We've had the same request from several police bomb squads. They want a medium tracked bomb disposal robot, with an arm, a gripper and cameras, so that nobody has to walk up to a suspect bag, parcel or pipe. It has to lift 5 kg at full stretch ahead, at least 1.6 m from the arm's base, and reach things off to either side without shuffling its tracks. The jaws should open to 200 mm. The operator needs a steady view from at least 0.9 m up, even while the arm is inside a car boot.

It goes where people go: through an 800 mm door, up ordinary stairs at 35 degrees, along corridors. Keep it under 1.2 m over the running gear. I want 0.8 m/s on the flat and two hours of mixed work from a 48 V battery. Aim for 100 kg, because crews load it into a van. It works in rain, mud and frost, and in sun that warms the metal to 50 °C. Control is by radio, with a cable for when the jammers are on, and there must be a stop button that anyone beside it can hit.

We'd build about 30 a year. It's a premium product: cost matters, but less than the thing working every time. We're a small sheet-metal and machining shop. There's no money for moulds, dies or casting patterns, so any special tooling has to stay at the level of simple jigs.

# The design

## What the stretched arm asks for

The hardest case is 5 kg held straight out. I set the grip point 1.86 m from the shoulder: 700 mm of upper arm, 660 of forearm and 500 from wrist to grip. My mass estimates are 8.4 kg for upper arm and elbow, 3.6 for the forearm and 6.0 for wrist and gripper. The shoulder then holds (8.4 × 0.70 + 3.6 × 1.03 + 6.0 × 1.55 + 5 × 1.86) × 9.81 = 277 N m.

That also decides whether the robot stays upright. About the front axle, arm and load pull forward with 28 kg m. Hull, wheels and camera, some 76 kg centred about 0.3 m behind the axle, pull back with 23. On two plain tracks it falls on its nose.

## Stairs, and not falling over

A longer fixed track would cure the tipping, but it scrubs harder in every turn and can't raise its own nose. I choose a 600 mm wheelbase with two short flipper tracks on the front axle, 290 mm to their tip wheels. Lowered 15°, they touch the ground 280 mm ahead of the axle. The balance becomes 22 kg m forward against at least 44 back.

They help on stairs too. With a 180 mm riser at 35°, the nosings are 314 mm apart. A 600 mm contact sometimes rests on one nosing only; 880 mm always spans at least two.

Each track has a 600 W gear motor giving 68 N m at 75 rpm. One wheel turn moves 36 × 20 = 720 mm of belt, so the speed is 0.9 m/s. The pull is 68 / 0.1146 = 593 N a side, 1,187 N in all. A 115 kg robot on 35° needs 115 × 9.81 × sin 35° = 647 N.

The main belts are bought, endless, with aramid cords rated 15 kN. Between the wheels, an acetal guide on a welded box frame supports the lower run. The rear housings slide 8 mm to tension the belts.

## One drive for flippers and turret

Raising the nose on the flipper tips takes about 385 N × 0.28 m = 108 N m, with the weight midway along the wheelbase. A 200 W servo, a 3:1 toothed belt and a hollow 160:1 strain wave unit give 0.64 × 3 × 160 × 0.6 = 184 N m, held to the unit's 178. The same motor and reducer turn the turret, so the shop stocks and learns one drive.

The turret turns ±170°. Only 63 mm lies between the shelf under the turret and the first connector above it. A 5 mm cable twisted 340° there would shear at its skin by 2.5 × 5.93 / 63 = 24 %, so a capsule slip ring carries power and signals.

Two 8 mm hardened dowels on a 44 mm circle take the slewing torque into the shoulder. At the 484 N m peak each sees 11 kN, or 219 MPa in shear, and presses 11,000 / (8 × 12) = 115 MPa on its aluminium hole, which yields near 275. The controller has to cut that peak as the arm folds, so that the side force at the grip stays within 260 N.

## Arm joints inside drums

A linear actuator on a 100 mm crank needs only 2.8 kN at the shoulder, but it can't give 180° of useful travel. A worm set gives the travel, but its motor sticks out sideways, and 0.2° of backlash is 6 mm at the grip.

I put everything on the joint's axis: frameless motor, hollow shaft, 160:1 strain wave set, crossed roller bearing, spring brake and encoders. The cable runs through the middle.

- Shoulder: 3.9 × 160 × 0.65 = 406 N m, held to the gear's 382, against 277.
- Elbow: held to 178, against (3.6 × 0.33 + 6.0 × 0.85 + 5 × 1.16) × 9.81 = 119.
- Wrist: 0.42 × 160 × 0.65 = 43.7, rated at 43, against (6.0 × 0.19 + 5 × 0.5) × 9.81 = 36.

The wrist has the least to spare and sets the limit for heavier lifts close in.

The links are 6061-T6 tubes, bonded to turned fittings. The upper arm is 50.8 × 3.2 mm and sees 277,000 / 5,326 = 52 MPa. Its locating screws sit at its sides, on the neutral line, where lifting hardly stresses the wall. A slewing peak does: 484,000 / 5,326 = 91 MPa, or 273 with a hole's notch factor of three, right at yield. Unless a closer sum shows that the bonded sockets take enough of it, those screws must move. The forearm steps down from 70 to 60 to 41 mm as the moment falls. It runs 75 mm beside the upper arm, so the two can fold past each other.

## Jaws for pipes and parcels

A 2.5 N m gear motor turns an M10 × 1.5 screw, which locks itself when power goes. With a quarter of the torque surviving friction, the thrust is 2π × 2.5 × 0.25 / 0.0015 = 2.6 kN. Each finger gets half of it, on a lever of 18 mm when shut and 24 mm wide open: 23 to 32 N m, or at least 100 N at the tip. Holding 5 kg in rubber pads with a friction of 0.5 takes 49 N a side.

The tips open to 241 mm. Each finger has a bend that makes a vee for pipes. Beyond it the jaws toe in by 19°, so they stand parallel on a box of about 150 mm.

## A view that the arm can't take away

A camera on the arm goes blind inside a car boot, so the main zoom camera has its own mast with pan and tilt. The gripper, nose and tail have small cameras as well. The mast's upper half lifts out of its socket for the van, after pulling a plunger and loosening a thumb screw. Its lead plugs in under the mast's foot, behind six screws, so a second connector hangs just below the joint. Rain can reach it there, so it is ordered sealed, with a cap for each half. It comes up with the upper half, on 150 mm of slack, and lets the head be taken right off.

## Made from stock

At thirty a year nothing repays a pattern or a mould. The hull is laser-cut and folded 5052 sheet, welded. Welding pulls it, so the axle seats are faced and bored in line afterwards, and the flipper drive's bulkhead is shimmed to the fitted shaft. Main wheels, front hubs and drive housings are turned from 6061 bar and finished on the mill. Front axles, rear hubs, palm and fingers are 7075-T6; drive shafts, flipper shaft and joint spools are 42CrMo4. The drum covers are spun, which needs only a mandrel.

The front hubs turn with their bearings' outer rings, so the aluminium has to keep its grip when warm. A bore 0.035 mm tight on 75 mm lets go about 0.035 / (75 × 0.0000117) = 40 °C above room temperature, near 60 °C. Wheel seals run on hardened sleeves that can be replaced.

Motors, gears, bearings, belts, brakes, servo drives, radio, cameras and battery are bought.

## Power, cables and stopping

The 48 V, 20 Ah pack slides into a dock from the rear. Drive power passes a 50 A fuse, the main switch and a contactor. One contact of the stop button opens the contactor; the other removes torque from the track, flipper and arm drives and closes their brakes. One cable runs from joint to joint inside the arm, with connectors in turret, upper arm and forearm. A rear socket takes the control cable and the charger.

## Building and servicing it

The hull comes first, then axles, flipper drive, slip ring, turret and final drives. Each track is laid round its wheels and frame on the bench and slides on as one. Tray, deck and mast follow. Every arm joint is built and wired on the bench, then goes on with dowels and screws, so a faulty one can be exchanged whole.

## Check against the brief

- **5 kg at full stretch:** joint torques are met at all three pitch joints at room temperature, with the flippers lowered. The turret bearing's tilting load must be checked with its supplier, and the whole arm load-tested.
- **Reach:** met, 1.86 m.
- **Working to the sides:** met. The turret turns ±170°, though the mast bars a stretched arm from part of the rear. Fully stretched sideways with 5 kg, the balance is only 22 against 26 kg m, so that is for level ground. Even there a jolt could tip it, so the control board carries a tilt sensor. From it, the joint angles and the arm motors' currents, the controller has to stop arm, flippers and tracks short of tipping, whatever the load and the slope. Its limits will cost some sideways reach with heavy loads, and have still to be set by test before release.
- **Jaw opening:** met, 241 mm.
- **Camera height:** met, 0.99 m at the lowest tilt and 1.07 m level. How steady the picture stays on the move has to be measured.
- **Door and length:** met, 697 mm wide over the screw heads and 1,070 mm long with flippers out. That width suits corridors too; the room to turn there, arm folded, is still to be worked out.
- **Speed:** met, 0.9 m/s.
- **Stairs:** the pull is met; grip and balance are to be tested.
- **Two hours:** to be tested. The pack allows 48 × 20 / 2 = 480 W on average.
- **100 kg:** missed. I estimate 115 kg; the drives and the steel in the joints are the price of the reach. Nobody should lift that, so each robot is to come with a bought folding ramp (not in the model yet), 2.4 m long, 750 mm wide inside its edges and rated for 250 kg, with straps that hold it to the van. Up to a van floor 700 mm high it lies at 17°, half the slope of the stairs; a higher floor needs a longer ramp. Can you accept 115 kg on those terms?
- **Weather:** the hub fit holds at 50 °C only with full-size bearings. One that is 0.013 mm small, as the standard allows, lets go near 45 °C, so bearings must be measured and matched. Sealing is to be tested. Frost stiffens grease and weakens the battery, and hot motors give less. The wrist, at 43 against 36 N m, must be recalculated for both, and needs a larger motor if it falls short.
- **Radio, control cable and stop button:** the button is met: it faces rearward, 0.35 m up and at most 82 + 270 = 352 mm in from either side. Radio and cable socket are fitted; the cable itself and the operator's console aren't drawn and must be chosen.
- **Tooling:** met for our own pieces, with jigs and spinning mandrels; whether the track belts need a paid mould is to be settled with their supplier.
- **Cost:** not costed.

Two other weak spots remain. The cables still twist inside the arm joints. The roll is worst: a 2.8 mm cable turning 360° in a 131 mm liner shears by 1.4 × 6.28 / 131 = 6.7 %, so these leads need a life test. And the battery hatch has eight screws, which makes a swap slow; it needs quick fasteners that still press the pack home.

design.py (build123d, millimetres) builds the pieces and their assembly, and ends with product, the parts list, where each made piece names the folder of its shop programs. Its other words: bodies: what moves as one, the first standing still; joins: how the copies of a body hold; joints: a tree, each at 0 in the pose drawn; stops: copies that meet at the end of a range; loops: pins that close a linkage; couples: gears, screws, belts and cables; cables: drawn only; order: each copy with the way it comes from, and how far; show: about six seconds of the product at work; yearly: how many are made in a year; spec: the ratings, loads, sizes and flows of such a product; drives: what moves each axis; tools: tool points with their payload. Part 1 of 6:

FILE: design.py
"""Tracked bomb disposal robot: two main tracks, two front flippers, a five-axis arm with a pincer, and a camera mast."""
import math
from collections import defaultdict
from dataclasses import dataclass
from functools import cache

from build123d import *


# ---------------------------------------------------------------- fits and fasteners
PRESS = 0.02  # interference of a pressed pin or bush
SNUG = 0.01  # interference of a ball bearing's seat, within k5 and M7
HUB_GRIP = 0.035  # interference of an outer ring that turns with its aluminium hub, at the tight end of N7
SLIP = 0.02  # clearance of a bearing ring that is pushed on by hand
PLAY = 0.04  # clearance of a pilot or a running pin
WHEEL_PLAY = 0.2  # clearance of a wheel on its hub, or of a milled pilot
REAMED = 0.03  # clearance of a small reamed hole
BOND = 0.1  # glue gap of a tube joint, on the diameter
SKIM = 0.6  # bored out of a stock tube's end, so that a plug fits whatever its wall measures
STOCK_GAP = 0.4  # glue gap round a tube that is left as drawn
LEAD_IN = 0.5
PITCH = {3: 0.5, 4: 0.7, 5: 0.8, 6: 1.0, 8: 1.25, 10: 1.5, 12: 1.5}  # ISO 261
CLEAR = {3: 3.4, 4: 4.5, 5: 5.5, 6: 6.6, 8: 9, 10: 11}  # ISO 273 medium
COUNTERBORE = {3: 6.2, 4: 7.8, 5: 9.4, 6: 11, 8: 14}
CAP_HEAD = {3: (5.5, 2.5), 4: (7, 3), 5: (8.5, 4), 6: (10, 5), 8: (13, 6), 10: (16, 8)}  # ISO 4762: head, key
BUTTON_HEAD = {3: (5.7, 1.65, 2), 4: (7.6, 2.2, 2.5), 5: (9.5, 2.75, 3), 6: (10.5, 3.3, 4)}  # ISO 7380: head, height, key
SUNK_HEAD = {3: (6.72, 2), 4: (8.96, 2.5), 5: (11.2, 3), 6: (13.44, 4)}  # ISO 10642: head, key
BEARING = {"6009": (45, 75, 16), "6205": (25, 52, 15), "6805": (25, 37, 7), "6803": (17, 26, 5), "6700": (10, 15, 4), "MR128": (8, 12, 3.5),
           "3000": (10, 26, 12), "3001": (12, 28, 12), "3004": (20, 42, 16)}  # ISO 15: bore, outside, width
RACEWAY = 0.06  # its depth, as a share of the difference between a bearing's diameters
KEY = {8: (7, 4, 40), 4: (4, 2.5, 12), 3: (3, 1.8, 8)}  # DIN 6885 by width: height, depth in the shaft, length
LONG_KEY = 63
DOWEL_D, DOWEL_L = 4, 12  # ISO 2338
CLINCH = {3: (4.2, 6.3, 1.5), 4: (5.4, 7.9, 2), 5: (6.4, 8.7, 2), 8: (10.5, 12.7, 5.5)}  # self-clinching nuts: hole, body, height
LOCK_NUT = {4: (7, 3.2, 5), 5: (8, 4.7, 6.2)}  # ISO 10511: flats, height of the metal and over the insert
WASHER_T, WASHER_M6_T, THICK_WASHER_T = 1, 1.6, 2  # ISO 7089 M5 and ISO 7093 M4; ISO 7089 M6; DIN 7349 M5
GLAND_M = 12  # EN 60423

FLIP = Rot(180, 0, 0)
OPPOSITE = (Pos(), Rot(0, 0, 180))
UP, DOWN = (0, 0, 1), (0, 0, -1)
ON = (Align.CENTER, Align.CENTER, Align.MIN)
UNDER = (Align.CENTER, Align.CENTER, Align.MAX)


@dataclass(eq=False)
class Screws:
    """A pattern of like screws. Each seat lies under a head, with z pointing out of the work; grip is the clamped length.

    sheet: the thickness of a sheet too thin to tap, which has nuts behind it. washer: the piece under each head.
    Every screw without a lock nut gets medium thread lock, which also seals it.
    """
    m: int
    length: int
    grip: float
    seats: list
    head: str = "Cap"
    sheet: float = 0
    washer: str = ""
    washer_t: float = WASHER_T

    @property
    def name(self):
        return f"{self.head} screw M{self.m}x{self.length}"


def polar(r, angle):
    return r * math.cos(math.radians(angle)), r * math.sin(math.radians(angle))


def spread(count, start=0.0):
    return [start + 360 * k / count for k in range(count)]


def spots(points, z, down=False):
    return [Pos(x, y, z) * (FLIP if down else Pos()) for x, y in points]


def grid(xs, ys, z, down=False):
    return spots([(x, y) for x in xs for y in ys], z, down)


def circle(pcd, angles, z, down=False):
    return spots([polar(pcd / 2, a) for a in angles], z, down)


def radial(d, angles, z):
    return [Rot(0, 0, a) * Pos(d / 2, 0, z) * Rot(0, 90, 0) for a in angles]


def frame(origin, x, z):
    return Location(Plane(origin, x_dir=x, z_dir=z))


def within(place, seats):
    return [place * seat for seat in seats]


# ---------------------------------------------------------------- hull: y from the front axle rearward, heights from the axle line
AXLE_HEIGHT = 128
WHEELBASE = 600
HULL_HALF = 138
SIDE_T, SHELF_T = 7.94, 9.53
INNER_HALF, EAVES = HULL_HALF - SIDE_T, 2
SIDE_POCKETS = [(150, 232, -66), (248, 352, -66), (368, 462, -66), (478, 674, 90)]  # front, rear and bottom; the ribs between take the screws
SIDE_POCKET_TOP, SIDE_POCKET_DEPTH = 148, 4
BELLY_T = 3.42
SHEET_T = 3.04
NOSE, TAIL, BELLY, CHINE, LEDGE, BRIM = -80, 690, -80, -23, 93, 168
BELLY_PATH = [(NOSE, LEDGE - SHELF_T), (NOSE, CHINE), (-45, BELLY), (650, BELLY), (TAIL, CHINE), (TAIL, BRIM), (TAIL - 28, BRIM)]  # rear end
BEND_R = 5
GLACIS_FOOT, GLACIS_TOP = -50, 110
GLACIS_SLOPE = math.degrees(math.atan2(BRIM - LEDGE, GLACIS_TOP - GLACIS_FOOT))
GLACIS_LENGTH = 178
SHELF_END = 145
CROSS_BAR = 15.875
DECK_FRONT, DECK_T = 112, 4.76
GASKET_T = 1.5  # as cut; the screws squeeze it by about 0.2
DECK_TOP = BRIM + GASKET_T + DECK_T
PANEL_W, PANEL_H, PANEL_MID = 254, 98, 32
PANEL_RIB, PANEL_RIB_Y = (10, 56, 4.76), -20
LAMP_SPOTS = [(-76, -5), (76, -5)]
LAMP_D, LAMP_M = 68, 56
CAMERA_SPOT, CAMERA_M = (0, 27), 20
TAIL_CAMERA, TAIL_SOCKET = (0, 18), (70, 18)

HULL = Pos(0, 0, AXLE_HEIGHT)
SIDES = {"left": frame((0, 0, 0), (0, 1, 0), (1, 0, 0)), "right": frame((0, 0, 0), (0, 1, 0), (-1, 0, 0))}  # x rearward, z outward
REAR = Pos(WHEELBASE, 0, 0)
GLACIS = Pos(0, GLACIS_FOOT, LEDGE) * Rot(GLACIS_SLOPE, 0, 0)
PANEL = frame((0, NOSE, PANEL_MID), (1, 0, 0), (0, -1, 0))
BACK_WALL = frame((0, TAIL, 0), (-1, 0, 0), (0, 1, 0))
EDGE_X = (SIDE_T / 2 - HULL_HALF, HULL_HALF - SIDE_T / 2)
DECK_SCREWS = Screws(4, 16, DECK_T + GASKET_T, grid(EDGE_X, (160, 250, 380, 470, 635), DECK_TOP)
                     + grid((-70, 20), (DECK_FRONT + CROSS_BAR / 2,), DECK_TOP), "Button")
TAIL_SCREWS = Screws(4, 12, DECK_T + GASKET_T, grid((-70, 20), (TAIL - 18,), DECK_TOP), "Button", BELLY_T)
GLACIS_SCREWS = Screws(4, 12, SHEET_T, grid(EDGE_X, (45, 150), SHEET_T), "Button")
PANEL_SCREWS = Screws(4, 10, SHEET_T, grid((-120, -48, 48, 120), (-43, 43), SHEET_T), "Button", BELLY_T)
HATCH, HATCH_SIZE, HATCH_OPENING = BACK_WALL * Pos(0, 102.5), (240, 114), (194, 86)  # for the battery
TONGUE_X, TONGUE = 60, (10, 5)  # off centre in the opening, so the battery goes in one way only
HATCH_SCREWS = Screws(4, 10, GASKET_T + SHEET_T, grid((-85, 0, 85), (-51.5, 51.5), GASKET_T + SHEET_T) + grid((-112, 112), (0,), GASKET_T + SHEET_T),
                      "Button", BELLY_T)

# ---------------------------------------------------------------- running gear: z is the distance from the centre plane
LUG_PITCH, WHEEL_TEETH, TIP_TEETH = 20, 36, 12
CORD_DEPTH = 1.425  # ISO 17396 T20: from a belt's inner face to its cords
WHEEL_R = WHEEL_TEETH * LUG_PITCH / math.tau - CORD_DEPTH
TIP_R = TIP_TEETH * LUG_PITCH / math.tau - CORD_DEPTH
BELT_T = 6
CLEAT_H = AXLE_HEIGHT - WHEEL_R - BELT_T
CLEAT_FOOT, CLEAT_TOP = 17, 11
LUG_H, LUG_FOOT, LUG_TIP, TOOTH_W = 5, 10.5, 6.5, 20  # ISO 17396 T20
NOTCH_H, NOTCH_MOUTH, NOTCH_FLOOR, NOTCH_R = 6, 12.6, 7, 2.9
RIM_BORE = 206
WELL_DEPTH, WELL_BORE, WELL_WALL = 12, 196, 3  # the rim's dropped centre, in which the horns run
HORN_H, HORN_FOOT, HORN_TIP, HORN_W, HORN_PLAY = 11, 14, 8, 10, 1  # guide horns of the belts
MAIN_CLEATS, FLIPPER_CLEATS = 40, 25
MAIN_LUGS, FLIPPER_LUGS = 96, 54
MAIN_BELT, MAIN_RIM, MAIN_WEB = (144, 270), (146, 264), (216, 222)
FLIPPER_RIM, FLIPPER_WEB = (275, 335), 281
WEB_WINDOW, WEB_WINDOW_PCD, WEB_WINDOWS = 30, 162, 12
HUB_D, HUB_FLANGE_D, HUB_FLANGE = 98, 130, 205
HUB_WAIST = (226, 30, 7.4)  # start, width and depth
WHEEL_PCD = 114
WHEEL_SCREWS = Screws(8, 16, MAIN_WEB[1] - MAIN_WEB[0], circle(WHEEL_PCD, spread(6), MAIN_WEB[1]))
FLIPPER_WHEEL_SCREWS = Screws(5, 16, FLIPPER_WEB - FLIPPER_RIM[0], circle(87, spread(8), FLIPPER_WEB))
AXLE_BEARINGS, AXLE_END, AXLE_BORE, AXLE_PILOT = (186, 238), 260, 33, 46
AXLE_FLANGE_D, AXLE_FLANGE, HUB_START, SHAFT_BEARING = 86, 149, 176, 245
HUB_SEAL, OUTER_SEAL, DRIVE_SEAL, SHAFT_SEAL = (55, 75, 8), (45, 75, 8), (38, 52, 7), (25, 37, 7)  # DIN 3760
WEAR_WALL, WEAR_LENGTH, WEAR_LEAD, WEAR_GRIP = 1.5, 13, 1.5, 0.05  # hardened sleeves under the wheels' seals, tight on aluminium in frost too
AXLE_LAND, FLANGE_LAND, HUB_LAND = (seal[0] - 2 * WEAR_WALL + WEAR_GRIP for seal in (HUB_SEAL, OUTER_SEAL, DRIVE_SEAL))
AXLE_SLEEVE, FLANGE_SLEEVE = 172, 275  # the shoulders that these two are pressed against
AXLE_SEAT = HULL_HALF - 0.5  # both seats are faced and bored in line after welding
AXLE_SCREWS = Screws(8, 20, AXLE_SEAT - INNER_HALF, circle(70, spread(6), INNER_HALF, down=True))
SHAFT_D, KEYED_BOSS, DRIVE_NOSE_D = 25, 42, 66
DRIVE_BEARINGS, DRIVE_SHAFT, DRIVE_KEYS = (150, 176), (78, 237), (101, 214)
DRIVE_FACE, DRIVE_SPIGOT, DRIVE_FLANGE_D, DRIVE_FLANGE, DRIVE_NOSE = 126, 92, 168, 148, 200
DRIVE_FLATS = (144, 140)  # of the flange, along the track and upright
FACE_CORD, FACE_GROOVE = 2.5, (112, 3.6, 1.9)  # the flange's O-ring surrounds the hull's opening at every setting: its groove's inside, width and depth
TENSION_TRAVEL = 8
CLAMP_WASHER, BONDED_SEAL = (8.4, 21, 4), (6.7, 11, 1)  # DIN 7349 M8; for M6
DRIVE_SCREWS = Screws(8, 30, DRIVE_FLANGE + CLAMP_WASHER[2] - HULL_HALF, circle(146, spread(4, 36) + spread(4, 54), DRIVE_FLANGE + CLAMP_WASHER[2]),
                      sheet=SIDE_T, washer="Clamp washer M8", washer_t=CLAMP_WASHER[2])  # a key reaches them through the wheel's windows
GEARBOX_SCREWS = Screws(6, 35, DRIVE_FLANGE + BONDED_SEAL[2] - DRIVE_FACE, circle(79, spread(4, 20), DRIVE_FLANGE + BONDED_SEAL[2]),
                        washer="Bonded seal M6", washer_t=BONDED_SEAL[2])
TENSION_X, TENSION_BLOCK = -85, (14, 44, 15)
TENSION_SCREWS = Screws(6, 25, TENSION_BLOCK[2], grid((TENSION_X,), (-14, 14), HULL_HALF + TENSION_BLOCK[2]))
JACK = frame((-DRIVE_FLATS[0] / 2, 0, HULL_HALF + 5.5), (0, 1, 0), (-1, 0, 0))  # its key passes between hull and wheel
JACK_M, JACK_LENGTH = 6, 25
WASHER = {6: (18, 3), 8: (36, 3)}  # shaft end washers, which also close the keyways: outside, thickness
SKIRT, SKIRT_HALF, SKIRT_FACE = (85, 515), 68, 266
RAIL_LENGTH, RAIL_FOOT, RAIL_LIP = 370, 42, 24
RAIL_PATH = [(SKIRT_HALF - RAIL_FOOT, HULL_HALF), (SKIRT_HALF, HULL_HALF), (SKIRT_HALF, SKIRT_FACE), (SKIRT_HALF - RAIL_LIP, SKIRT_FACE)]
THIN_T = 2.28
RAILS = [Pos(WHEELBASE / 2, 0, 0) * Rot(0, 0, a) for a in (0, 180)]
RAIL_SCREWS = Screws(5, 10, THIN_T, grid((-170, -60, 60, 170), (SKIRT_HALF - 33,), HULL_HALF + THIN_T))
TRACK_MID = sum(MAIN_RIM) / 2
WEB_PITCH, WEB_REACH, WEB_TAB, WEB_HOLE = 144, 257, 20, 80  # three webs make the two rails one box frame
WEB_SPOTS = (-WEB_PITCH, 0, WEB_PITCH)
RAIL_WINDOWS = [(x * WEB_PITCH / 2, TRACK_MID + z) for x in (-1, 1) for z in (-38, 38)]  # they shed mud
SKIRT_SCREWS = Screws(4, 8, THIN_T, grid((-170, 0, 170), (SKIRT_HALF - 16,), SKIRT_FACE + THIN_T), "Button", THIN_T)
GUIDE_LENGTH, GUIDE_T, GUIDE_H = 350, 54, 40  # it fills the lane between the horns of the lower run
GUIDE_WINDOWS = [(k * WEB_PITCH / 4, 18) for k in (-3, -1, 1, 3)]
GUIDE = Pos(0, SKIRT_HALF, TRACK_MID)
GUIDE_SCREWS = Screws(5, 40, 30, [Pos(x, 30, 0) * Rot(-90, 0, 0) for x in (-158, -WEB_PITCH / 2, WEB_PITCH / 2, 158)], sheet=THIN_T)

# ---------------------------------------------------------------- flippers
FLIPPER_LENGTH = 290
TIP = Pos(-FLIPPER_LENGTH, 0, 0)
FLIPPER_SHAFT_HALF, FLIPPER_KEY = 306, 284
FLIPPER_FLANGE, FLIPPER_FLANGE_D, FLIPPER_HUB_T = (262, 296, FLIPPER_SHAFT_HALF), 66, 10
FLIPPER_BLOCK = (-54, -84, 42)  # where the hub meets the plate
PLATE_FACE, PLATE_T, PLATE_ROOT, PLATE_NOSE = 336, 6.35, (-46, 96), (-258, 43)
FLIPPER_HUB_SCREWS = Screws(6, 20, FLIPPER_HUB_T, circle(53, spread(6), FLIPPER_FLANGE[2] + FLIPPER_HUB_T))
BEAM, BEAM_PAD, BEAM_HALF, BEAM_NOSE = (296, 314), (-248, -126), 30, 23
BEAM_SCREWS = Screws(5, 16, PLATE_T + WASHER_T, grid((-240, -202, -137), (-22, 22), PLATE_FACE + PLATE_T + WASHER_T), washer="Washer M5")
BEAM_SLOT = (9.4, 6.4)  # the beam slides in these to tension the belt
GUARD_T = 1.52
GUARD_SCREWS = Screws(4, 8, GUARD_T, grid((-222, -158), (-22, 22), BEAM[0] - GUARD_T, down=True), "Button")
SPRING_PINS = [seat * Rot(0, 0, 90) for seat in circle(53, spread(2, 90), FLIPPER_FLANGE[2] + FLIPPER_HUB_T)]  # ISO 8752, slots in line with the load
SPRING_PIN_D = 5  # nominal diameter: that of the drilled hole
SPRING_PIN_L = 20  # length
SPRING_PIN_WALL = 1  # wall thickness
SPRING_PIN_CHAMFER = 1  # length of the tapered ends
SPRING_PIN_SLOT = 0.6  # slot width, fitted
TIP_DISH = 4
TIP_HALF = (FLIPPER_RIM[1] - FLIPPER_RIM[0]) / 2 - TIP_DISH
TIP_BEARING = (sum(BEAM) - BEARING["3001"][2]) / 2
TIP_KEY, TIP_KEY_AT, TIP_BOSS = 3, 17, 17  # key width, its middle, and the boss on the inner ring
TIP_GROOVE = (29.4, 1.3)  # DIN 472, 28

# ---------------------------------------------------------------- hollow strain wave units and their belt drives


@dataclass(eq=False)
class HollowUnit:
    """A closed strain wave reducer. Its flange seats on z = 0 and its output looks up."""
    flange_d: float
    flange_t: float
    pcd: float
    body_d: float
    depth: float
    face: float
    output_d: float
    output_pcd: float
    m: int
    shaft_d: float
    bore: float
    input_d: float
    input_pcd: float
    input_m: int
    input_end: float


UNIT_32 = HollowUnit(flange_d=147, flange_t=11, pcd=132, body_d=115, depth=32.5, face=25, output_d=97, output_pcd=72, m=5,
                     shaft_d=44, bore=36, input_d=54, input_pcd=45, input_m=4, input_end=-39.5)
UNIT_17 = HollowUnit(flange_d=84, flange_t=7, pcd=74, body_d=64, depth=28.5, face=20, output_d=54, output_pcd=40, m=3,
                     shaft_d=24, bore=19, input_d=32, input_pcd=25.5, input_m=3, input_end=-35.5)
OUTPUT_FLANGE_T = 9
UNIT_SCREWS = Screws(5, 20, UNIT_32.flange_t, circle(UNIT_32.pcd, spread(12, 15), UNIT_32.flange_t))
OUTPUT_SCREWS = Screws(5, 16, OUTPUT_FLANGE_T, circle(UNIT_32.output_pcd, spread(12), UNIT_32.face + OUTPUT_FLANGE_T))
HTD_PITCH, HTD_LINE, HTD_WIDTH = 5, 0.57, 9  # HTD 5M: pitch, pitch line over the tips, belt width
LARGE_TEETH, SMALL_TEETH = 54, 18
LARGE_R, SMALL_R = (teeth * HTD_PITCH / math.tau - HTD_LINE for teeth in (LARGE_TEETH, SMALL_TEETH))
PULLEY = (UNIT_32.input_end - 9, UNIT_32.input_end + 2)
PULLEY_SCREWS = Screws(4, 10, 4.5, circle(UNIT_32.input_pcd, spread(6), UNIT_32.input_end - 4.5, down=True))
SERVO_FLANGE, SERVO_PILOT, SERVO_PCD, SERVO_SHAFT, SERVO_LENGTH = 60, 50, 70, 14, 112
PULLEY_RISE = 16.03  # from the servo's face to its pulley
SERVO_SCREWS = Screws(5, 20, SHELF_T + THICK_WASHER_T, circle(SERVO_PCD, spread(4, 45), SHELF_T + THICK_WASHER_T), washer="Large washer M5", washer_t=THICK_WASHER_T)
SERVO_SHIFT = 4  # each servo moves so far in its wide holes, to tension its belt
FLIPPER_SPAN, TURRET_SPAN = 172.6, 111.3  # belts 530-5M and 410-5M
FLIPPER_SEAT = 31
FLIPPER_UNIT = frame((FLIPPER_SEAT, 0, 0), (0, 1, 0), (-1, 0, 0))
FLIPPER_SERVO_FACE = PULLEY[1] + PULLEY_RISE
FLIPPER_SERVO = Pos(FLIPPER_SPAN, 0, FLIPPER_SERVO_FACE) * FLIP
BULKHEAD_T = 12.5
BULKHEAD_X = FLIPPER_SEAT + BULKHEAD_T / 2
BULKHEAD_SHIM, BULKHEAD_HOLE = 1, 8.4  # the bulkhead finds its place on the fitted shaft, and is then shimmed and screwed tight
BULKHEAD_FOOT_SCREWS = Screws(6, 20, WASHER_M6_T + BELLY_T + BULKHEAD_SHIM, grid((BULKHEAD_X,), (45, 80, 115), BELLY - WASHER_M6_T, down=True), "Button",
                              washer="Washer M6", washer_t=WASHER_M6_T)
BULKHEAD_TOP_SCREWS = Screws(6, 25, WASHER_M6_T + SHELF_T + BULKHEAD_SHIM, grid((BULKHEAD_X,), (-30, 0, 30), LEDGE + WASHER_M6_T), "Button",
                             washer="Washer M6", washer_t=WASHER_M6_T)
DRIVE_FLANGE_END, DRIVE_FLANGE_KEY, DRIVE_FLANGE_SET = 88, 56, 56

# ---------------------------------------------------------------- turret: heights from the reducer's seat
TURRET_Y, TURRET_SEAT = -4, 148
TURRET_HALF, TURRET_CORNER, TURRET_TOP = 76, 37, 29
TURRET_FOOT = LEDGE - TURRET_SEAT
TURRET_UNIT = Pos(0, TURRET_Y, TURRET_SEAT) * Rot(0, 0, 90)
TURRET_SERVO = Pos(TURRET_SPAN, 0, TURRET_FOOT - SHELF_T)
TURRET_FOOT_SCREWS = Screws(5, 75, UNIT_32.flange_t - TURRET_FOOT, UNIT_SCREWS.seats[1:-1])  # through reducer and housing
TURRET_UNIT_SCREWS = Screws(5, 20, UNIT_32.flange_t, [UNIT_SCREWS.seats[0], UNIT_SCREWS.seats[-1]])  # over the belt
TURRET_DOWELS = grid((60,), (-60, 60), TURRET_FOOT, down=True)
TURRET_COVER_T = 4.76
TURRET_COVER_SCREWS = Screws(3, 10, TURRET_COVER_T, spots([(x, s * y) for x, y in ((-71, 37), (-37, 71), (68, 68)) for s in (1, -1)],
                                                          TURRET_TOP + TURRET_COVER_T))
POST_D, POST_FLANGE_D, POST_BORE, POST_SEAL = 60, 96, 28, 30
TURRET_LINER, LINER_FOOT = (31.75, 1.6), PULLEY[0]
SLIP_RING = Pos(0, 0, TURRET_FOOT)  # a capsule slip ring of the 22 mm series, with its flange on the shelf
CAPSULE = Pos(0, TURRET_Y, TURRET_SEAT) * SLIP_RING
CAPSULE_D, CAPSULE_DEPTH, CAPSULE_PLAY = 22, 31, 0.4  # its stator hangs through the shelf
CAPSULE_FLANGE_D, CAPSULE_FLANGE_T, CAPSULE_PCD = 44.5, 2.4, 35
CAPSULE_SCREWS = Screws(5, 10, CAPSULE_FLANGE_T, circle(CAPSULE_PCD, spread(3), CAPSULE_FLANGE_T), "Button")
OUTLET_D, OUTLET_REACH, OUTLET_DROP = 7, 13, 25  # the stator's lead leaves sideways
OUTLET_SLOT = (38, 18)  # in the shelf, for that lead and for the flipper drive's set screw and its key: reach and width
STUB_D, STUB_FLATS, STUB_SHOULDER, STUB_TOP = 7.8, 6.6, 7.5, 11.5  # the rotor's end
DOG_D, DOG_W, DOG_T, DOG_FIT = 14, 4, 1.9, 0.2  # the liner turns the rotor by this dog
LINER_NOTCH, NOTCH_LEAD = (6, 4.5), 1  # width and depth; the dog lies loosely in it, to spare the rotor's bearings
SHOULDER_HEIGHT = 124
SHOULDER_FLAT = 64  # from the drum's axis to the post's seat

# ---------------------------------------------------------------- arm
TURRET_ANGLE, SHOULDER_ANGLE, ELBOW_ANGLE, WRIST_ANGLE = -7, -41.5, 151.5, 2
UPPER_ARM, FOREARM = 700, 660
UPPER_PLANE, FORE_PLANE = 102, 177  # each link's offset from the turret's axis
LID_T, COVER_R = 3.04, 6
BOARD_D, BOARD_BORE, BOARD_PCD, BOARD_T, STANDOFF = 66, 14, 49, 1.6, 15
BOARD_ANGLES, BOARD_HOLE, STANDOFF_STUD, ENCODER_D = spread(3, 60), 3.2, 6, 34
MODULE_X, MODULE_SIZE, READER_X, READER_SIZE = 18.5, (18, 30, 10), 20.5, (6, 12, 13)
JOINT_SOCKETS = {"in": (-3, 24), "out": (-3, -24), "motor": (-14, 0), "brake": (-21, -12)}
BOARD_FLAT, PLUG_H = 28.4, 10  # the leads pass the board at its flat
SHIELD_T, SHIELD_WEB, SPIGOT, LIP = 14, 7, 3, 1.5
SPRING_ROOM, SPRING_LAND = 1.5, 3  # for the wave spring behind each rotor's floating bearing
SHIM = 0.2  # friction shims, which treble the grip of the screwed faces that carry a joint's torque
CORD = 1.5  # O-ring cord
GROOVE_W, GROOVE_DEPTH = 2, 1.1
HUB_LAP, HUB_GAP = 5.5, 0.3  # each hub's skirt laps over its carrier, with so much play, and runs on a greased O-ring there
HUB_RELIEF = 0.5  # between a hub's floor and its carrier
BEARING_LIP, KEEPER_T, SPACER_T = 2, 1.9, 3  # each rotor's front bearing is held both ways: by lip and keeper outside, by collar and spacer inside
SPLINE_ANGLES = spread(16, 11.25)  # the holes in the circular spline of a CSG set
LID_EDGE, LID_PLUG = 1, (18, 2.5, 5)  # the plug in the wrist's lid: head, its height, and the thread's length


@dataclass(eq=False)
class Motor:
    """A frameless motor; end is how far the windings stand out of the stack."""
    d: float
    stack: float
    end: float
    gap_d: float
    bore: float
    rim: float


@dataclass(eq=False)
class Spindle:
    """What the rotor shafts of one size share: bearings, key, cable liner and brake."""
    name: str
    d: float
    bore: float
    bearing: str
    key: int
    liner: tuple  # the stock tube; one that is too large for its bearing is ground down
    liner_bearing: str
    brake_d: float
    brake_t: float
    brake_pcd: float
    brake_m: int
    brake_screw: int

    def __post_init__(self):
        self.liner_d = min(self.liner[0], BEARING[self.liner_bearing][0] - SLIP)
        self.liner_seat = round(self.liner_d + BOND, 1)
        self.brake_screws = Screws(self.brake_m, self.brake_screw, self.brake_t, circle(self.brake_pcd, spread(3, 30), self.brake_t))
        self.keeper_screws = Screws(3, 8, KEEPER_T, circle(BEARING[self.bearing][1] + 9, spread(4, 45), KEEPER_T), "Button")


LARGE = Spindle("Large", d=20, bore=12, bearing="6805", key=4, liner=(10.2, 0.9), liner_bearing="6700", brake_d=84, brake_t=19, brake_pcd=76, brake_m=4, brake_screw=25)
SMALL = Spindle("Small", d=15, bore=9, bearing="6803", key=3, liner=(7.938, 0.7), liner_bearing="MR128", brake_d=56, brake_t=16, brake_pcd=49, brake_m=3, brake_screw=20)


@dataclass(eq=False)
class PitchJoint:
    """A drum joint. z runs along its axis toward the output, from the circular spline's face; x points at the link."""
    name: str
    drum_d: float
    cap_d: float
    skirt_d: float
    seal_d: float  # of the carrier, under the hub's skirt
    cover_d: float
    cover_t: float
    housing_end: float
    cover_end: float
    link_plane: float  # where the link on the hub lies
    boss_face: float
    boss_width: float
    motor: Motor
    spindle: Spindle
    spline: tuple  # outside, width, bolt circle, pitch circle of the teeth
    cup: tuple  # length; its boss's outside, thickness, bore and bolt circle
    ring: tuple  # crossed roller bearing: bore, outside, width, inner and outer bolt circles, holes in each
    threads: tuple  # of the circular spline, the bearing, the shield and the cup
    lengths: tuple  # of the screws in spline, cup, outer ring and hub
    cup_room: float
    clamp_t: float  # of the ring under the heads of the cup's screws
    spool_t: float
    hub_t: float
    floor_t: float  # of the hub, which takes the link's side load to the bearing
    cable_rise: float
    cable_hole: float
    gallery: tuple  # radius and diameter of the cable way past the stator
    setback: float = 0  # the motor lies so much further back, where the housing goes on under the cover

    def __post_init__(self):
        gear_m, ring_m, shield_m, cup_m = self.threads
        self.seat = self.cup[0] + self.spool_t
        self.face = self.seat + self.ring[2]
        self.top = self.face + self.hub_t
        self.floor = self.face + HUB_RELIEF + self.floor_t
        self.hub_seal = self.face - LIP - GROOVE_W
        self.cable_level = self.face + self.cable_rise
        self.channel_w = self.cable_hole + 1
        self.channel_floor = self.cable_level - self.channel_w / 2
        self.hub_foot = -self.spline[1] - 3
        self.web = self.hub_foot - SPACER_T
        self.front_bearing = self.web - BEARING[self.spindle.bearing][2]
        self.seam = self.housing_end + self.setback
        self.stack_top = self.front_bearing - BEARING_LIP - self.setback - self.motor.end - 2
        self.stack_foot = self.stack_top - self.motor.stack
        self.rear_bearing = self.housing_end + SPIGOT - BEARING[self.spindle.bearing][2]
        self.brake_face = self.housing_end - SHIELD_WEB
        self.shaft_end = self.brake_face - self.spindle.brake_t - 8
        self.liner_end = self.brake_face - self.spindle.brake_t - STANDOFF - BOARD_T
        self.shield_d = self.cover_d - 2 * self.cover_t - 0.3
        grip = self.lengths[0] - 1.6 * gear_m
        ring_angles = spread(self.ring[5], 180 / self.ring[5])
        self.covered = [a for a in SPLINE_ANGLES if any(abs(a - b) < 5 for b in ring_angles)]  # these holes lie under the output bearing's screws
        self.spline_screws = Screws(gear_m, self.lengths[0], grip, circle(self.spline[2], [a for a in SPLINE_ANGLES if a not in self.covered], grip - self.spline[1]))
        grip = self.cup[2] + self.clamp_t
        self.cup_screws = Screws(cup_m, self.lengths[1], grip, circle(self.cup[4], spread(8), self.cup[0] - grip, down=True))
        grip = self.ring[2] - ring_m - 0.4
        self.ring_screws = Screws(ring_m, self.lengths[2], grip, circle(self.ring[4], ring_angles, self.seat + grip))
        self.hub_screws = Screws(ring_m, self.lengths[3], self.floor - self.seat, circle(self.ring[3], spread(self.ring[5], 22.5 if self.ring[5] == 8 else 37.5), self.floor))
        self.lid_screws = Screws(3, 10, LID_T + GASKET_T, circle(self.cap_d - 10, spread(4, 45), self.top + GASKET_T + LID_T), "Countersunk")
        self.shield_screws = Screws(shield_m, 20, SHIELD_T, circle(round(self.shield_d) - 2 * shield_m - 3, spread(4, 45), self.housing_end - SHIELD_T, down=True))
        self.cover_screws = Screws(3, 8, self.cover_t, radial(self.cover_d, (80, 180, 280), self.housing_end - 4.5), "Button")
        self.cover_seal = self.housing_end - SHIELD_T + 2  # inboard of the cover's screw holes


SHOULDER = PitchJoint("Shoulder", drum_d=142, cap_d=142, skirt_d=142, seal_d=138, cover_d=142, cover_t=1.52, housing_end=-147, cover_end=-236, link_plane=44, boss_face=86, boss_width=76,
                      motor=Motor(d=85, stack=40, end=5.5, gap_d=63, bore=51, rim=2.2), spindle=LARGE,
                      spline=(135, 17, 120, 101.6), cup=(28.6, 64, 8.5, 32, 50), ring=(55, 120, 15, 65, 105, 8), threads=(6, 5, 4, 10), lengths=(60, 25, 20, 40),
                      cup_room=9, clamp_t=6.3, spool_t=11, hub_t=21, floor_t=15, cable_rise=12, cable_hole=9, gallery=(52, 9), setback=47)
ELBOW = PitchJoint("Elbow", drum_d=114, cap_d=118, skirt_d=118, seal_d=114, cover_d=117, cover_t=1.52, housing_end=-77, cover_end=-166, link_plane=37, boss_face=72, boss_width=70,
                   motor=Motor(d=85, stack=23, end=5.5, gap_d=63, bore=51, rim=2.2), spindle=LARGE,
                   spline=(110, 14, 100, 81.3), cup=(23.8, 52, 6.8, 26, 40), ring=(35, 95, 15, 45, 83, 8), threads=(5, 4, 4, 8), lengths=(50, 20, 20, 35),
                   cup_room=8, clamp_t=4, spool_t=10.2, hub_t=21, floor_t=10, cable_rise=12, cable_hole=9, gallery=(49.5, 9))
WRIST = PitchJoint("Wrist", drum_d=75, cap_d=64, skirt_d=78, seal_d=75, cover_d=75, cover_t=1.21, housing_end=-52, cover_end=-122, link_plane=44, boss_face=50, boss_width=60,
                   motor=Motor(d=50, stack=14, end=4, gap_d=35, bore=26, rim=1.6), spindle=SMALL,
                   spline=(70, 7.5, 62, 50.8), cup=(21.3, 32, 4.3, 16, 24), ring=(20, 70, 12, 28, 57, 6), threads=(3, 3, 3, 5), lengths=(40, 14, 14, 22),
                   cup_room=3, clamp_t=4, spool_t=16.2, hub_t=15.5, floor_t=5, cable_rise=9.5, cable_hole=7, gallery=(31.8, 4.5))
WRIST_SHORT_SCREWS = Screws(3, 12, WRIST.spline[1], circle(WRIST.spline[2], WRIST.covered, 0))  # their heads lie in pockets under the carrier
SHOULDER_X, ELBOW_X = UPPER_PLANE - SHOULDER.link_plane, FORE_PLANE - ELBOW.link_plane
POST_SEAT = frame((SHOULDER_FLAT, 0, -SHOULDER_X), (0, 0, 1), (-1, 0, 0))
POST_PCD, POST_DOWEL = 44, (8, 24)  # two hardened dowels, ISO 8734, carry the slewing torque
POST_DOWELS = circle(POST_PCD, spread(2, 90), 0)
POST_SCREWS = Screws(8, 25, 12, circle(POST_PCD, (55, 125, 235, 305), 12))  # a driver reaches them from the top, between gear and motor
PLUG_LEVEL = SHOULDER_FLAT + 66.4
CORE_D, CORE_HOLES = 19, circle(112, (58, 80, 102, 124, 180, 236, 258, 302), -34)  # they lighten the shoulder's housing
VENT = Screws(5, 6, 0, radial(SHOULDER.drum_d, (-80,), -82))
ELBOW_VENT = radial(ELBOW.cover_d, (-40,), -131)[0]
TEST_PORT = Screws(4, 6, 0, spots([(0, 0)], SHOULDER.top + GASKET_T + LID_T), "Button")  # closes the hole for the arm's leak test
LEAD_WAY, LEAD_SLOT = (30.5, 8.8), (-31, 28, 7)  # the arm cable goes on to the roll inside the wrist: its gallery; middle, length and width of its slot
LEAD_SLOT_FLOOR = LEAD_WAY[0] - 3
UPPER_TUBE, MIDDLE_TUBE, FRONT_TUBE = (50.8, 3.175), (60.325, 2.4), (41.275, 2.4)  # outside and wall
SOCKET_FLANGE_D, SOCKET_D, SOCKET_LENGTH, SOCKET_FLOOR, COLLAR_T = 76, 56, 46, 16, 8
SOCKET_SCREWS = Screws(5, 16, COLLAR_T, circle(66, [s * a for a in (45, 75, 105, 135) for s in (1, -1)], COLLAR_T))
SOCKET_PINS = Screws(4, 6, (SOCKET_D - UPPER_TUBE[0]) / 2, radial(SOCKET_D, (0, 180), 32), "Button")
SOCKET_DOWELS = circle(66, spread(2, 90), 0)
UPPER_ENDS = [Pos(0, 0, SHOULDER.boss_face), Pos(0, 0, UPPER_ARM - ELBOW.boss_face) * FLIP]
ROOT_D, ROOT_BORE, FIRST_COLLAR, SECOND_COLLAR = 70, 63, 234, 466
FIRST_COLLAR_D, SECOND_COLLAR_D, WRIST_COLLAR_D = 90, 78, 58
COLLAR_PLUG, COLLAR_PILOT, ROOT_HOLE, ROOT_FOOT_BORE = 32, 52, 35, 57.4
ROOT_FOOT_T = 12
ROOT_SCREWS = Screws(6, 16, 7, circle(46, (40, 90, 140, 220, 270, 320), 7))
ROOT_DOWELS = circle(46, spread(2, 65), 0)
ROOT_PINS = Screws(4, 8, (ROOT_D - ROOT_BORE) / 2, radial(ROOT_D, spread(8, 22.5), ROOT_FOOT_T + 8), "Button")
FIRST_COLLAR_SCREWS = Screws(5, 16, COLLAR_T, circle(80, spread(8, 22.5), COLLAR_T))
SECOND_COLLAR_SCREWS = Screws(4, 16, COLLAR_T, circle(69, spread(8, 22.5), COLLAR_T))
WRIST_COLLAR_SCREWS = Screws(4, 16, COLLAR_T, circle(50, (50, 90, 130, 230, 270, 310), COLLAR_T))
WRIST_DOWELS = circle(50, spread(2, 70), 0)
MIDDLE_PINS, FRONT_PINS = (Screws(4, 6, wall, radial(d, (0, 180), COLLAR_T + COLLAR_PLUG / 2), "Button") for d, wall in (MIDDLE_TUBE, FRONT_TUBE))
MIDDLE_ENDS = [Pos(0, 0, FIRST_COLLAR), Pos(0, 0, SECOND_COLLAR) * FLIP]
FRONT_ENDS = [Pos(0, 0, SECOND_COLLAR), Pos(0, 0, FOREARM - WRIST.boss_face) * FLIP]
LINK_PLUG_D, LINK_PLUG_L = 14, 44

# ---------------------------------------------------------------- wrist roll and gripper: z from the wrist's pitch axis, y up
BRACKET, BRACKET_WIDTH, BRACKET_REACH = (40, 52), 56, 92
BRACKET_SCREWS = Screws(5, 16, 7, grid((-62, -82), (-21, 21), BRACKET[0] + 7))
BRACKET_DOWELS = grid((-72,), (-21, 21), BRACKET[0])
BRACKET_WAY = frame((-BRACKET_REACH, -LEAD_WAY[1], 47.6), (0, 1, 0), (-1, 0, 0))  # the cable's way, drilled from the tail
WAY_D, WAY_PLUG = 5, Screws(6, 8, 0, [BRACKET_WAY])  # a screw plug, set in thread sealant, closes its mouth
WAY_SLEEVE = (18, -63)  # it lines the way between pocket and recess: its length and its inner end
BRACKET_POCKET, BRACKET_POCKET_TOP = (-62, 34), 50.5  # middle and length
ROLL_D, ROLL_BORE, ROLL_RING_D, ROLL_RING = 82, 70.6, 108, 146
ROLL_SEAT, ROLL_STACK, ROLL_PLATE = 178, 125, (107, 115)
ROLL_MOTOR = Motor(d=70, stack=10, end=5, gap_d=51, bore=40, rim=2)
ROLL_FRONT = ROLL_SEAT + UNIT_17.flange_t
ROLL_INPUT = ROLL_SEAT + UNIT_17.input_end
HAND_FACE = ROLL_SEAT + UNIT_17.face
SEAL_RING_D, SEAL_RING_T, SEAL_RING_END = 90, 8, 204
ROLL_BACK_SCREWS = Screws(3, 20, BRACKET[1] - BRACKET[0], circle(76.3, spread(8, 22.5), BRACKET[0], down=True))
ROLL_UNIT_SCREWS = Screws(3, 20, UNIT_17.flange_t + SEAL_RING_T, circle(UNIT_17.pcd, spread(12, 15), ROLL_FRONT + SEAL_RING_T))
SLEEVE_SCREWS = Screws(3, 25, 20.5, circle(UNIT_17.input_pcd, spread(6), ROLL_INPUT - 20.5, down=True))
ROLL_PLATE_SCREWS = Screws(3, 12, (ROLL_D - ROLL_BORE) / 2, radial(ROLL_D, spread(3, 30), sum(ROLL_PLATE) / 2), "Button")
ROLL_GLAND = radial(ROLL_D - 2, (270,), 66)[0]
ROLL_GALLERY = 31
BASE_D, BASE_BORE, BASE_END = 58, 48, 242
NECK_D, NECK_START, NECK_END = 40, 231, 300
HAND_SCREWS = Screws(3, 10, 6, circle(UNIT_17.output_pcd, spread(12), HAND_FACE + 6))
NECK_SCREWS = Screws(4, 10, (BASE_D - BASE_BORE) / 2, radial(BASE_D, spread(4, 45), 236.5), "Button")
GRIP_MOTOR_D, GRIP_MOTOR_LENGTH, GRIP_MOTOR_FACE, GRIP_PILOT = 32, 62, 278, 17
GRIP_BEARING = NECK_END - BEARING["3000"][2]
GRIP_MOTOR_SCREWS = Screws(3, 10, 6, circle(26, spread(4, 45), GRIP_MOTOR_FACE + 6))
TANG, TANG_DEPTH = 3, 4
THRUST_D, THRUST_FACE = 18, NECK_END + 2  # a collar behind the palm keeps the screw in when the fingers prise outward
LEAD_M, LEAD_END = 10, 338
PALM_FLOOR, PALM_GAP, PALM_THICK, PALM_WIDTH = 306, 22.4, 34, 40
PALM_SCREWS = Screws(3, 14, PALM_FLOOR - NECK_END, grid((-15.7, 15.7), (-5, 5), PALM_FLOOR))
FINGER_PIVOT, FINGER_LENGTH, FINGER_T, FINGER_OPEN, FINGER_PIN = (11, 350), 225, 22, 32, 6
FINGER_LUG, LUG_ANGLE, LUG_T = 22, 17, 13.6
FINGER_KNEE, FINGER_TOE = 145, 19  # the knee is a vee for pipes; beyond it the jaws toe in, so that they stand parallel on a box of 150
LINK_LENGTH, LINK_W, LINK_PIN, CROSSHEAD_PIN, CROSSHEAD_T = 32, 10, 5, 17, 12
PAD_LENGTH, KNEE_PAD_LENGTH, PAD_T = 83, 30, 2
HEEL = (PAD_T - FINGER_PIVOT[0], 12)
FINGER_TIP = Pos(polar(PAD_T, FINGER_TOE)[0] - FINGER_PIVOT[0], FINGER_LENGTH) * Rot(0, 0, FINGER_TOE)
KNEE = (FINGER_TIP.position.X + (FINGER_LENGTH - FINGER_KNEE) * math.tan(math.radians(FINGER_TOE)), FINGER_KNEE)
HEEL_SLOPE = math.degrees(math.atan2(KNEE[0] - HEEL[0], KNEE[1] - HEEL[1]))
PADS = {"Finger pad": FINGER_TIP * Pos(0, -PAD_LENGTH / 2), "Knee pad": Pos(*KNEE) * Rot(0, 0, -HEEL_SLOPE) * Pos(0, -1.5 - KNEE_PAD_LENGTH / 2)}
TOOL_SCREWS = Screws(4, 10, 0, within(FINGER_TIP, grid((5,), (-70, -52), FINGER_T / 2)))  # a hook or blade can be screwed to a jaw
LINK_PIN_LENGTH, FINGER_PIN_LENGTH = 20, 35
LUG_X, LUG_Z = (a + b for a, b in zip(FINGER_PIVOT, polar(FINGER_LUG, LUG_ANGLE - FINGER_OPEN)))
CROSSHEAD_Z = LUG_Z - math.sqrt(LINK_LENGTH ** 2 - (LUG_X - CROSSHEAD_PIN) ** 2)
SHUT_X, SHUT_Z = (a + b for a, b in zip(FINGER_PIVOT, polar(FINGER_LUG, LUG_ANGLE)))
GRIP_STROKE = SHUT_Z - math.sqrt(LINK_LENGTH ** 2 - (SHUT_X - CROSSHEAD_PIN) ** 2) - CROSSHEAD_Z
GRIP_TURNS = int(GRIP_STROKE / PITCH[LEAD_M] * 360)  # degrees of the screw from open to shut
STALK = frame((0, BASE_D / 2, 220), (0, 0, 1), (0, 1, 0))  # x forward, z up the camera post
STALK_D, STALK_WALL, STALK_LENGTH, STALK_HOLE = 14.287, 3.175, 172, 14.4
FOOT_W, FOOT_L, FOOT_H = 38, 20, 16
BUNG, BUNG_HOLE = (2.1, 8.4, 4), 7.9  # seals and grips the camera's lead at each end of the post
FOOT_SCREWS = Screws(4, 16, 12.5, grid((0,), (-13, 13), 8))
CLAMP_T, CLAMP_REACH, CLAMP_D = 12, 38, 26
STALK_CLAMPS = [Pos(0, 0, 80), Pos(0, 0, 34) * Rot(0, 0, 180)]
CLAMP_SCREWS = Screws(4, 20, CLAMP_T, spots([(CLAMP_REACH, 0)], 0, down=True))
HAND_EYE = Pos(83, 0, 28) * Rot(0, 122, 0)  # the face of the gripper camera, which looks down at the fingers

# ---------------------------------------------------------------- mast and head: heights from the deck
MAST = Pos(-85, 315, DECK_TOP)
MAST_LOWER, MAST_UPPER = (69.85, 2.1), (63.5, 1.6)  # outside and wall
MAST_FOOT_D, MAST_JOINT, MAST_LAP, MAST_TOP = 96, 270, 46, 500
MAST_COLLAR_D, MAST_COLLAR_H = 75, 50
MAST_FOOT_T, MAST_PLUG = 7.5, 30
MAST_SPIGOT, MAST_SEAL = 63, MAST_JOINT - 6  # the upper tube's turned end stands on a shoulder in the collar, inside an O-ring
DRAIN_D = 3.2
MAST_GROMMET, GROMMET_D = radial(MAST_UPPER[0], (130,), 440)[0], 12.5
MAST_SCREWS = Screws(5, 16, MAST_FOOT_T, circle(84, spread(6, 30), MAST_FOOT_T), sheet=DECK_T)
MAST_CLAMP, MAST_LATCH = radial(MAST_SPIGOT, (80, 160), MAST_JOINT - 12)
LATCH_M, LATCH_PIN = 6, 3.5
PAN_ANGLE = 15
PAN_REACH, PAN_STOP_R, PAN_GROOVE = 170, 26, (5, 4.5)  # a dowel in the mast cap runs in a groove under the head: its width and depth

PAN_STOP = spots([(PAN_STOP_R, 0)], MAST_TOP + COLLAR_T)
HEAD_FOOT = MAST_TOP + COLLAR_T + 2
HEAD_W, HEAD_D, HEAD_H, HEAD_R, HEAD_SKIN, CHEEK_T, HEAD_FLOOR_T = 130, 90, 198, 14, 1.52, 6.35, 18
HEAD_INNER = HEAD_W / 2 - CHEEK_T
TAPE_T = 1  # foam tape between cheeks and hood
CHEEK_HALF, CHEEK_TOP = HEAD_D / 2 - HEAD_SKIN - TAPE_T, HEAD_H - HEAD_SKIN - TAPE_T
HOOD_PATH = [(HEAD_D / 2, 0), (HEAD_D / 2, HEAD_H), (0, HEAD_H)]
CHEEK_SCREWS = Screws(4, 12, CHEEK_T, grid((-28, 28), (HEAD_FLOOR_T / 2,), HEAD_W / 2), "Button")
HOOD_SCREWS = Screws(3, 8, HEAD_SKIN + TAPE_T, [Pos(HEAD_D / 2, h, s * (HEAD_W - CHEEK_T) / 2) * Rot(0, 90, 0) for s in (1, -1) for h in (30, 160)], "Button")
CHEEKS = [Rot(0, 0, a) * SIDES["left"] for a in (0, 180)]
PAN_BEARING = HEAD_FLOOR_T - BEARING["3004"][2]
PAN_KEEPERS = Screws(4, 8, WASHER_T, circle(51, (30, 150, 210, 330), HEAD_FLOOR_T + WASHER_T), "Button", washer="Large washer M4")
PAN_PLATE = HEAD_FLOOR_T + STANDOFF
PAN_POSTS = [(x, y) for x in (-13, 13) for y in (-30, 30)]
PAN_MOTOR_SCREWS = Screws(3, 8, SHEET_T, circle(28, spread(4, 45), PAN_PLATE, down=True), "Button")
HEAD_GLAND = Pos(-44, 8, 0) * FLIP
CHEEK_GLAND = Pos(0, 30, HEAD_W / 2)
JUNCTION = Pos(-39, -27, HEAD_FLOOR_T)
JUNCTION_SCREWS = Screws(3, 8, 2, grid((0,), (-11, 11), 2), "Button")
TILT_HEIGHT, TILT_HUB_D, TILT_HUB_T = 116, 28, 8
MOTOR_SHAFT, MOTOR_FLAT, BUSH = 8, 3, (8.04, 12, 6)
PAN_SET = radial(2 * MOTOR_FLAT, (90,), HEAD_FOOT + 25)[0]
TILT_MOTOR_SCREWS = Screws(4, 12, CHEEK_T, grid((-15, 15), (TILT_HEIGHT + 13, TILT_HEIGHT - 35), HEAD_W / 2), "Countersunk")
TILT_HUB_FOOT = HEAD_W / 2 + 0.8
TILT_SET = radial(2 * MOTOR_FLAT, (90,), TILT_HUB_FOOT + TILT_HUB_T / 2)[0]
CRADLE_HALF, CRADLE_TOP, CRADLE_W = TILT_HUB_FOOT + TILT_HUB_T + SHEET_T, 102, 60
CRADLE_PATH = [(CRADLE_HALF, -16), (CRADLE_HALF, CRADLE_TOP), (-CRADLE_HALF, CRADLE_TOP), (-CRADLE_HALF, -16)]
CRADLE_SCREWS = Screws(3, 8, SHEET_T, circle(19, (30, 150, 270), CRADLE_HALF), "Button")
ZOOM_X, ZOOM_W, ZOOM_FRONT, ZOOM_BACK = 24, 82, -45, 92
ZOOM = frame((ZOOM_X, ZOOM_FRONT, CRADLE_TOP + ZOOM_W / 2), (1, 0, 0), (0, -1, 0))
ZOOM_SCREWS = Screws(4, 8, SHEET_T, grid((ZOOM_X - 20, ZOOM_X + 20), (-15, 15), CRADLE_TOP - SHEET_T, down=True), "Button")
SPOT_X, SPOT_RISE, SPOT_FACE, SPOT_W = -58, 44, -30, 72
SPOT_PATH = [(SPOT_FACE, SPOT_RISE + SPOT_W / 2), (SPOT_FACE, 0), (25, 0)]
SPOT_SCREWS = Screws(4, 10, SHEET_T, grid((SPOT_X, SPOT_X + 24), (14,), CRADLE_TOP + SHEET_T), "Button", SHEET_T)
SPOT = frame((SPOT_X, SPOT_FACE + SHEET_T, CRADLE_TOP + SPOT_RISE), (1, 0, 0), (0, -1, 0))

# ---------------------------------------------------------------- deck fittings and the tray
RADIO_TUBE, RADIO_LENGTH = (88.9, 3.175), 176
RADIO_X, RADIO_Y = 82, 505
RADIO = frame((RADIO_X, RADIO_Y, DECK_TOP + RADIO_TUBE[0] / 2), (-1, 0, 0), (0, 1, 0))  # y up, z rearward
TIE_D, TIE_SPOTS = 7.938, [(x, y) for x in (-37.2, 37.2) for y in (-37.2, 37.2)]
TIE_SCREWS = Screws(4, 10, SHEET_T, spots(TIE_SPOTS, -SHEET_T, down=True) + spots(TIE_SPOTS, RADIO_LENGTH + SHEET_T))
RADIO_SCREWS = Screws(4, 12, DECK_T + RADIO_TUBE[1], grid((RADIO_X - 20, RADIO_X + 20), (RADIO_Y + 45, RADIO_Y + 105), DECK_TOP - DECK_T, down=True), "Button")
RADIO_PORT, PORT_D = (RADIO_X, RADIO_Y + 18), 24
RADIO_WALL = frame((-RADIO_TUBE[0] / 2, 0, 0), (0, 0, 1), (-1, 0, 0))
HANDLE = Pos(72, 14, 0)
HANDLE_SPAN = 96
HANDLE_SCREWS = Screws(4, 25, 16, grid((-HANDLE_SPAN / 2, HANDLE_SPAN / 2), (0,), 16), sheet=RADIO_TUBE[1])
STUB_AERIAL, WHIP_AERIAL, AERIAL_M = Pos(156, -24, 0), Pos(-45, 600, DECK_TOP), 8
STOP_HOLE = 22.5  # IEC 60947-5-1
TOGGLE_M, TOGGLES = 6, grid((-11, 11), (-20,), SHEET_T)
MAIN_SWITCH = Pos(-68, 445, DECK_TOP)
TRAY, TRAY_TOP, TRAY_LIP = (215, 682), 60, 26
TRAY_HALF = INNER_HALF - WASHER_T  # washers are chosen to take up the welded hull's width
TRAY_PATH = [(-TRAY_HALF, TRAY_TOP + TRAY_LIP), (-TRAY_HALF, TRAY_TOP - THIN_T), (TRAY_HALF, TRAY_TOP - THIN_T), (TRAY_HALF, TRAY_TOP + TRAY_LIP)]
TRAY_RELIEFS, TRAY_RELIEF = (572, 658), (9, 48, 7)  # its bends clear the final drives' upper nuts: depth, length and height
TRAY_SCREWS = Screws(5, 10, THIN_T + WASHER_T, grid((240, 470, 635), (TRAY_TOP + 17,), TRAY_HALF - THIN_T, down=True), "Button")
AMPLIFIERS = spots([(58, 252 + 63 * k) for k in range(4)], TRAY_TOP)  # flipper, turret, left and right track
AMPLIFIER_SCREWS = Screws(4, 8, 3, grid((-52, 52), (0,), 3), "Button", THIN_T)
CONTACTOR, FUSE = Pos(-88, 418, TRAY_TOP), Pos(-34, 418, TRAY_TOP)
FUSE_BLOCK, SHUNT = (Pos(x, y, TRAY_TOP) * Rot(0, 0, 90) for x, y in ((-83, 472), (83, 484)))
FUSE_WAYS, FUSE_BLOCK_H = (16, 0, -16), 22  # logic, drive and charge lead
SWITCHGEAR_SCREWS = Screws(4, 8, 3, grid((0,), (-33, 33), 3), "Button", THIN_T)
CONTROL, CONTROL_SIZE = Pos(-64, 296, TRAY_TOP), (100, 130)
CONTROL_HOLES = [(x, y) for x in (-45, 45) for y in (-60, 0, 60)]
CONTROL_STUDS = Screws(3, STANDOFF_STUD, 0, spots(CONTROL_HOLES, 0), sheet=THIN_T)
TILT_SENSOR, TILT_SENSOR_SIZE = Pos(0, 0, BOARD_T), (16, 16, 4)  # on the control board
CONTROL_SOCKETS = {"right lamp": (-33, -56), "front camera": (-21, -56), "tail camera": (-7, -56), "tether": (12, -56), "left lamp": (32, -56),
                   "arm": (38, -38), "bus": (38, -16), "radio": (38, 18), "mast": (38, 42), "supply": (16, 56), "coil": (-12, 56), "stop": (-30, 56)}
BATTERY_SIZE, BATTERY_NOSE, BATTERY_PLAY, DOCK_SIZE = (190, 160, 84), (3, 12), 0.5, (110, 30, 76)
BATTERY_END = TAIL + 0.2 * GASKET_T  # the hatch's rubber presses the pack into its dock
BATTERY = Pos(0, BATTERY_END - BATTERY_SIZE[1] / 2, TRAY_TOP)
DOCK_FRONT = BATTERY_END - BATTERY_SIZE[1] - DOCK_SIZE[1]
DOCK = Pos(0, DOCK_FRONT + DOCK_SIZE[1] / 2, TRAY_TOP)
DOCK_SCREWS = Screws(4, 8, 3, grid((-62, 62), (-9, 9), 3), "Button", THIN_T)
STRAP_T, STRAP_W, STRAP_END = 1.52, 80, 121
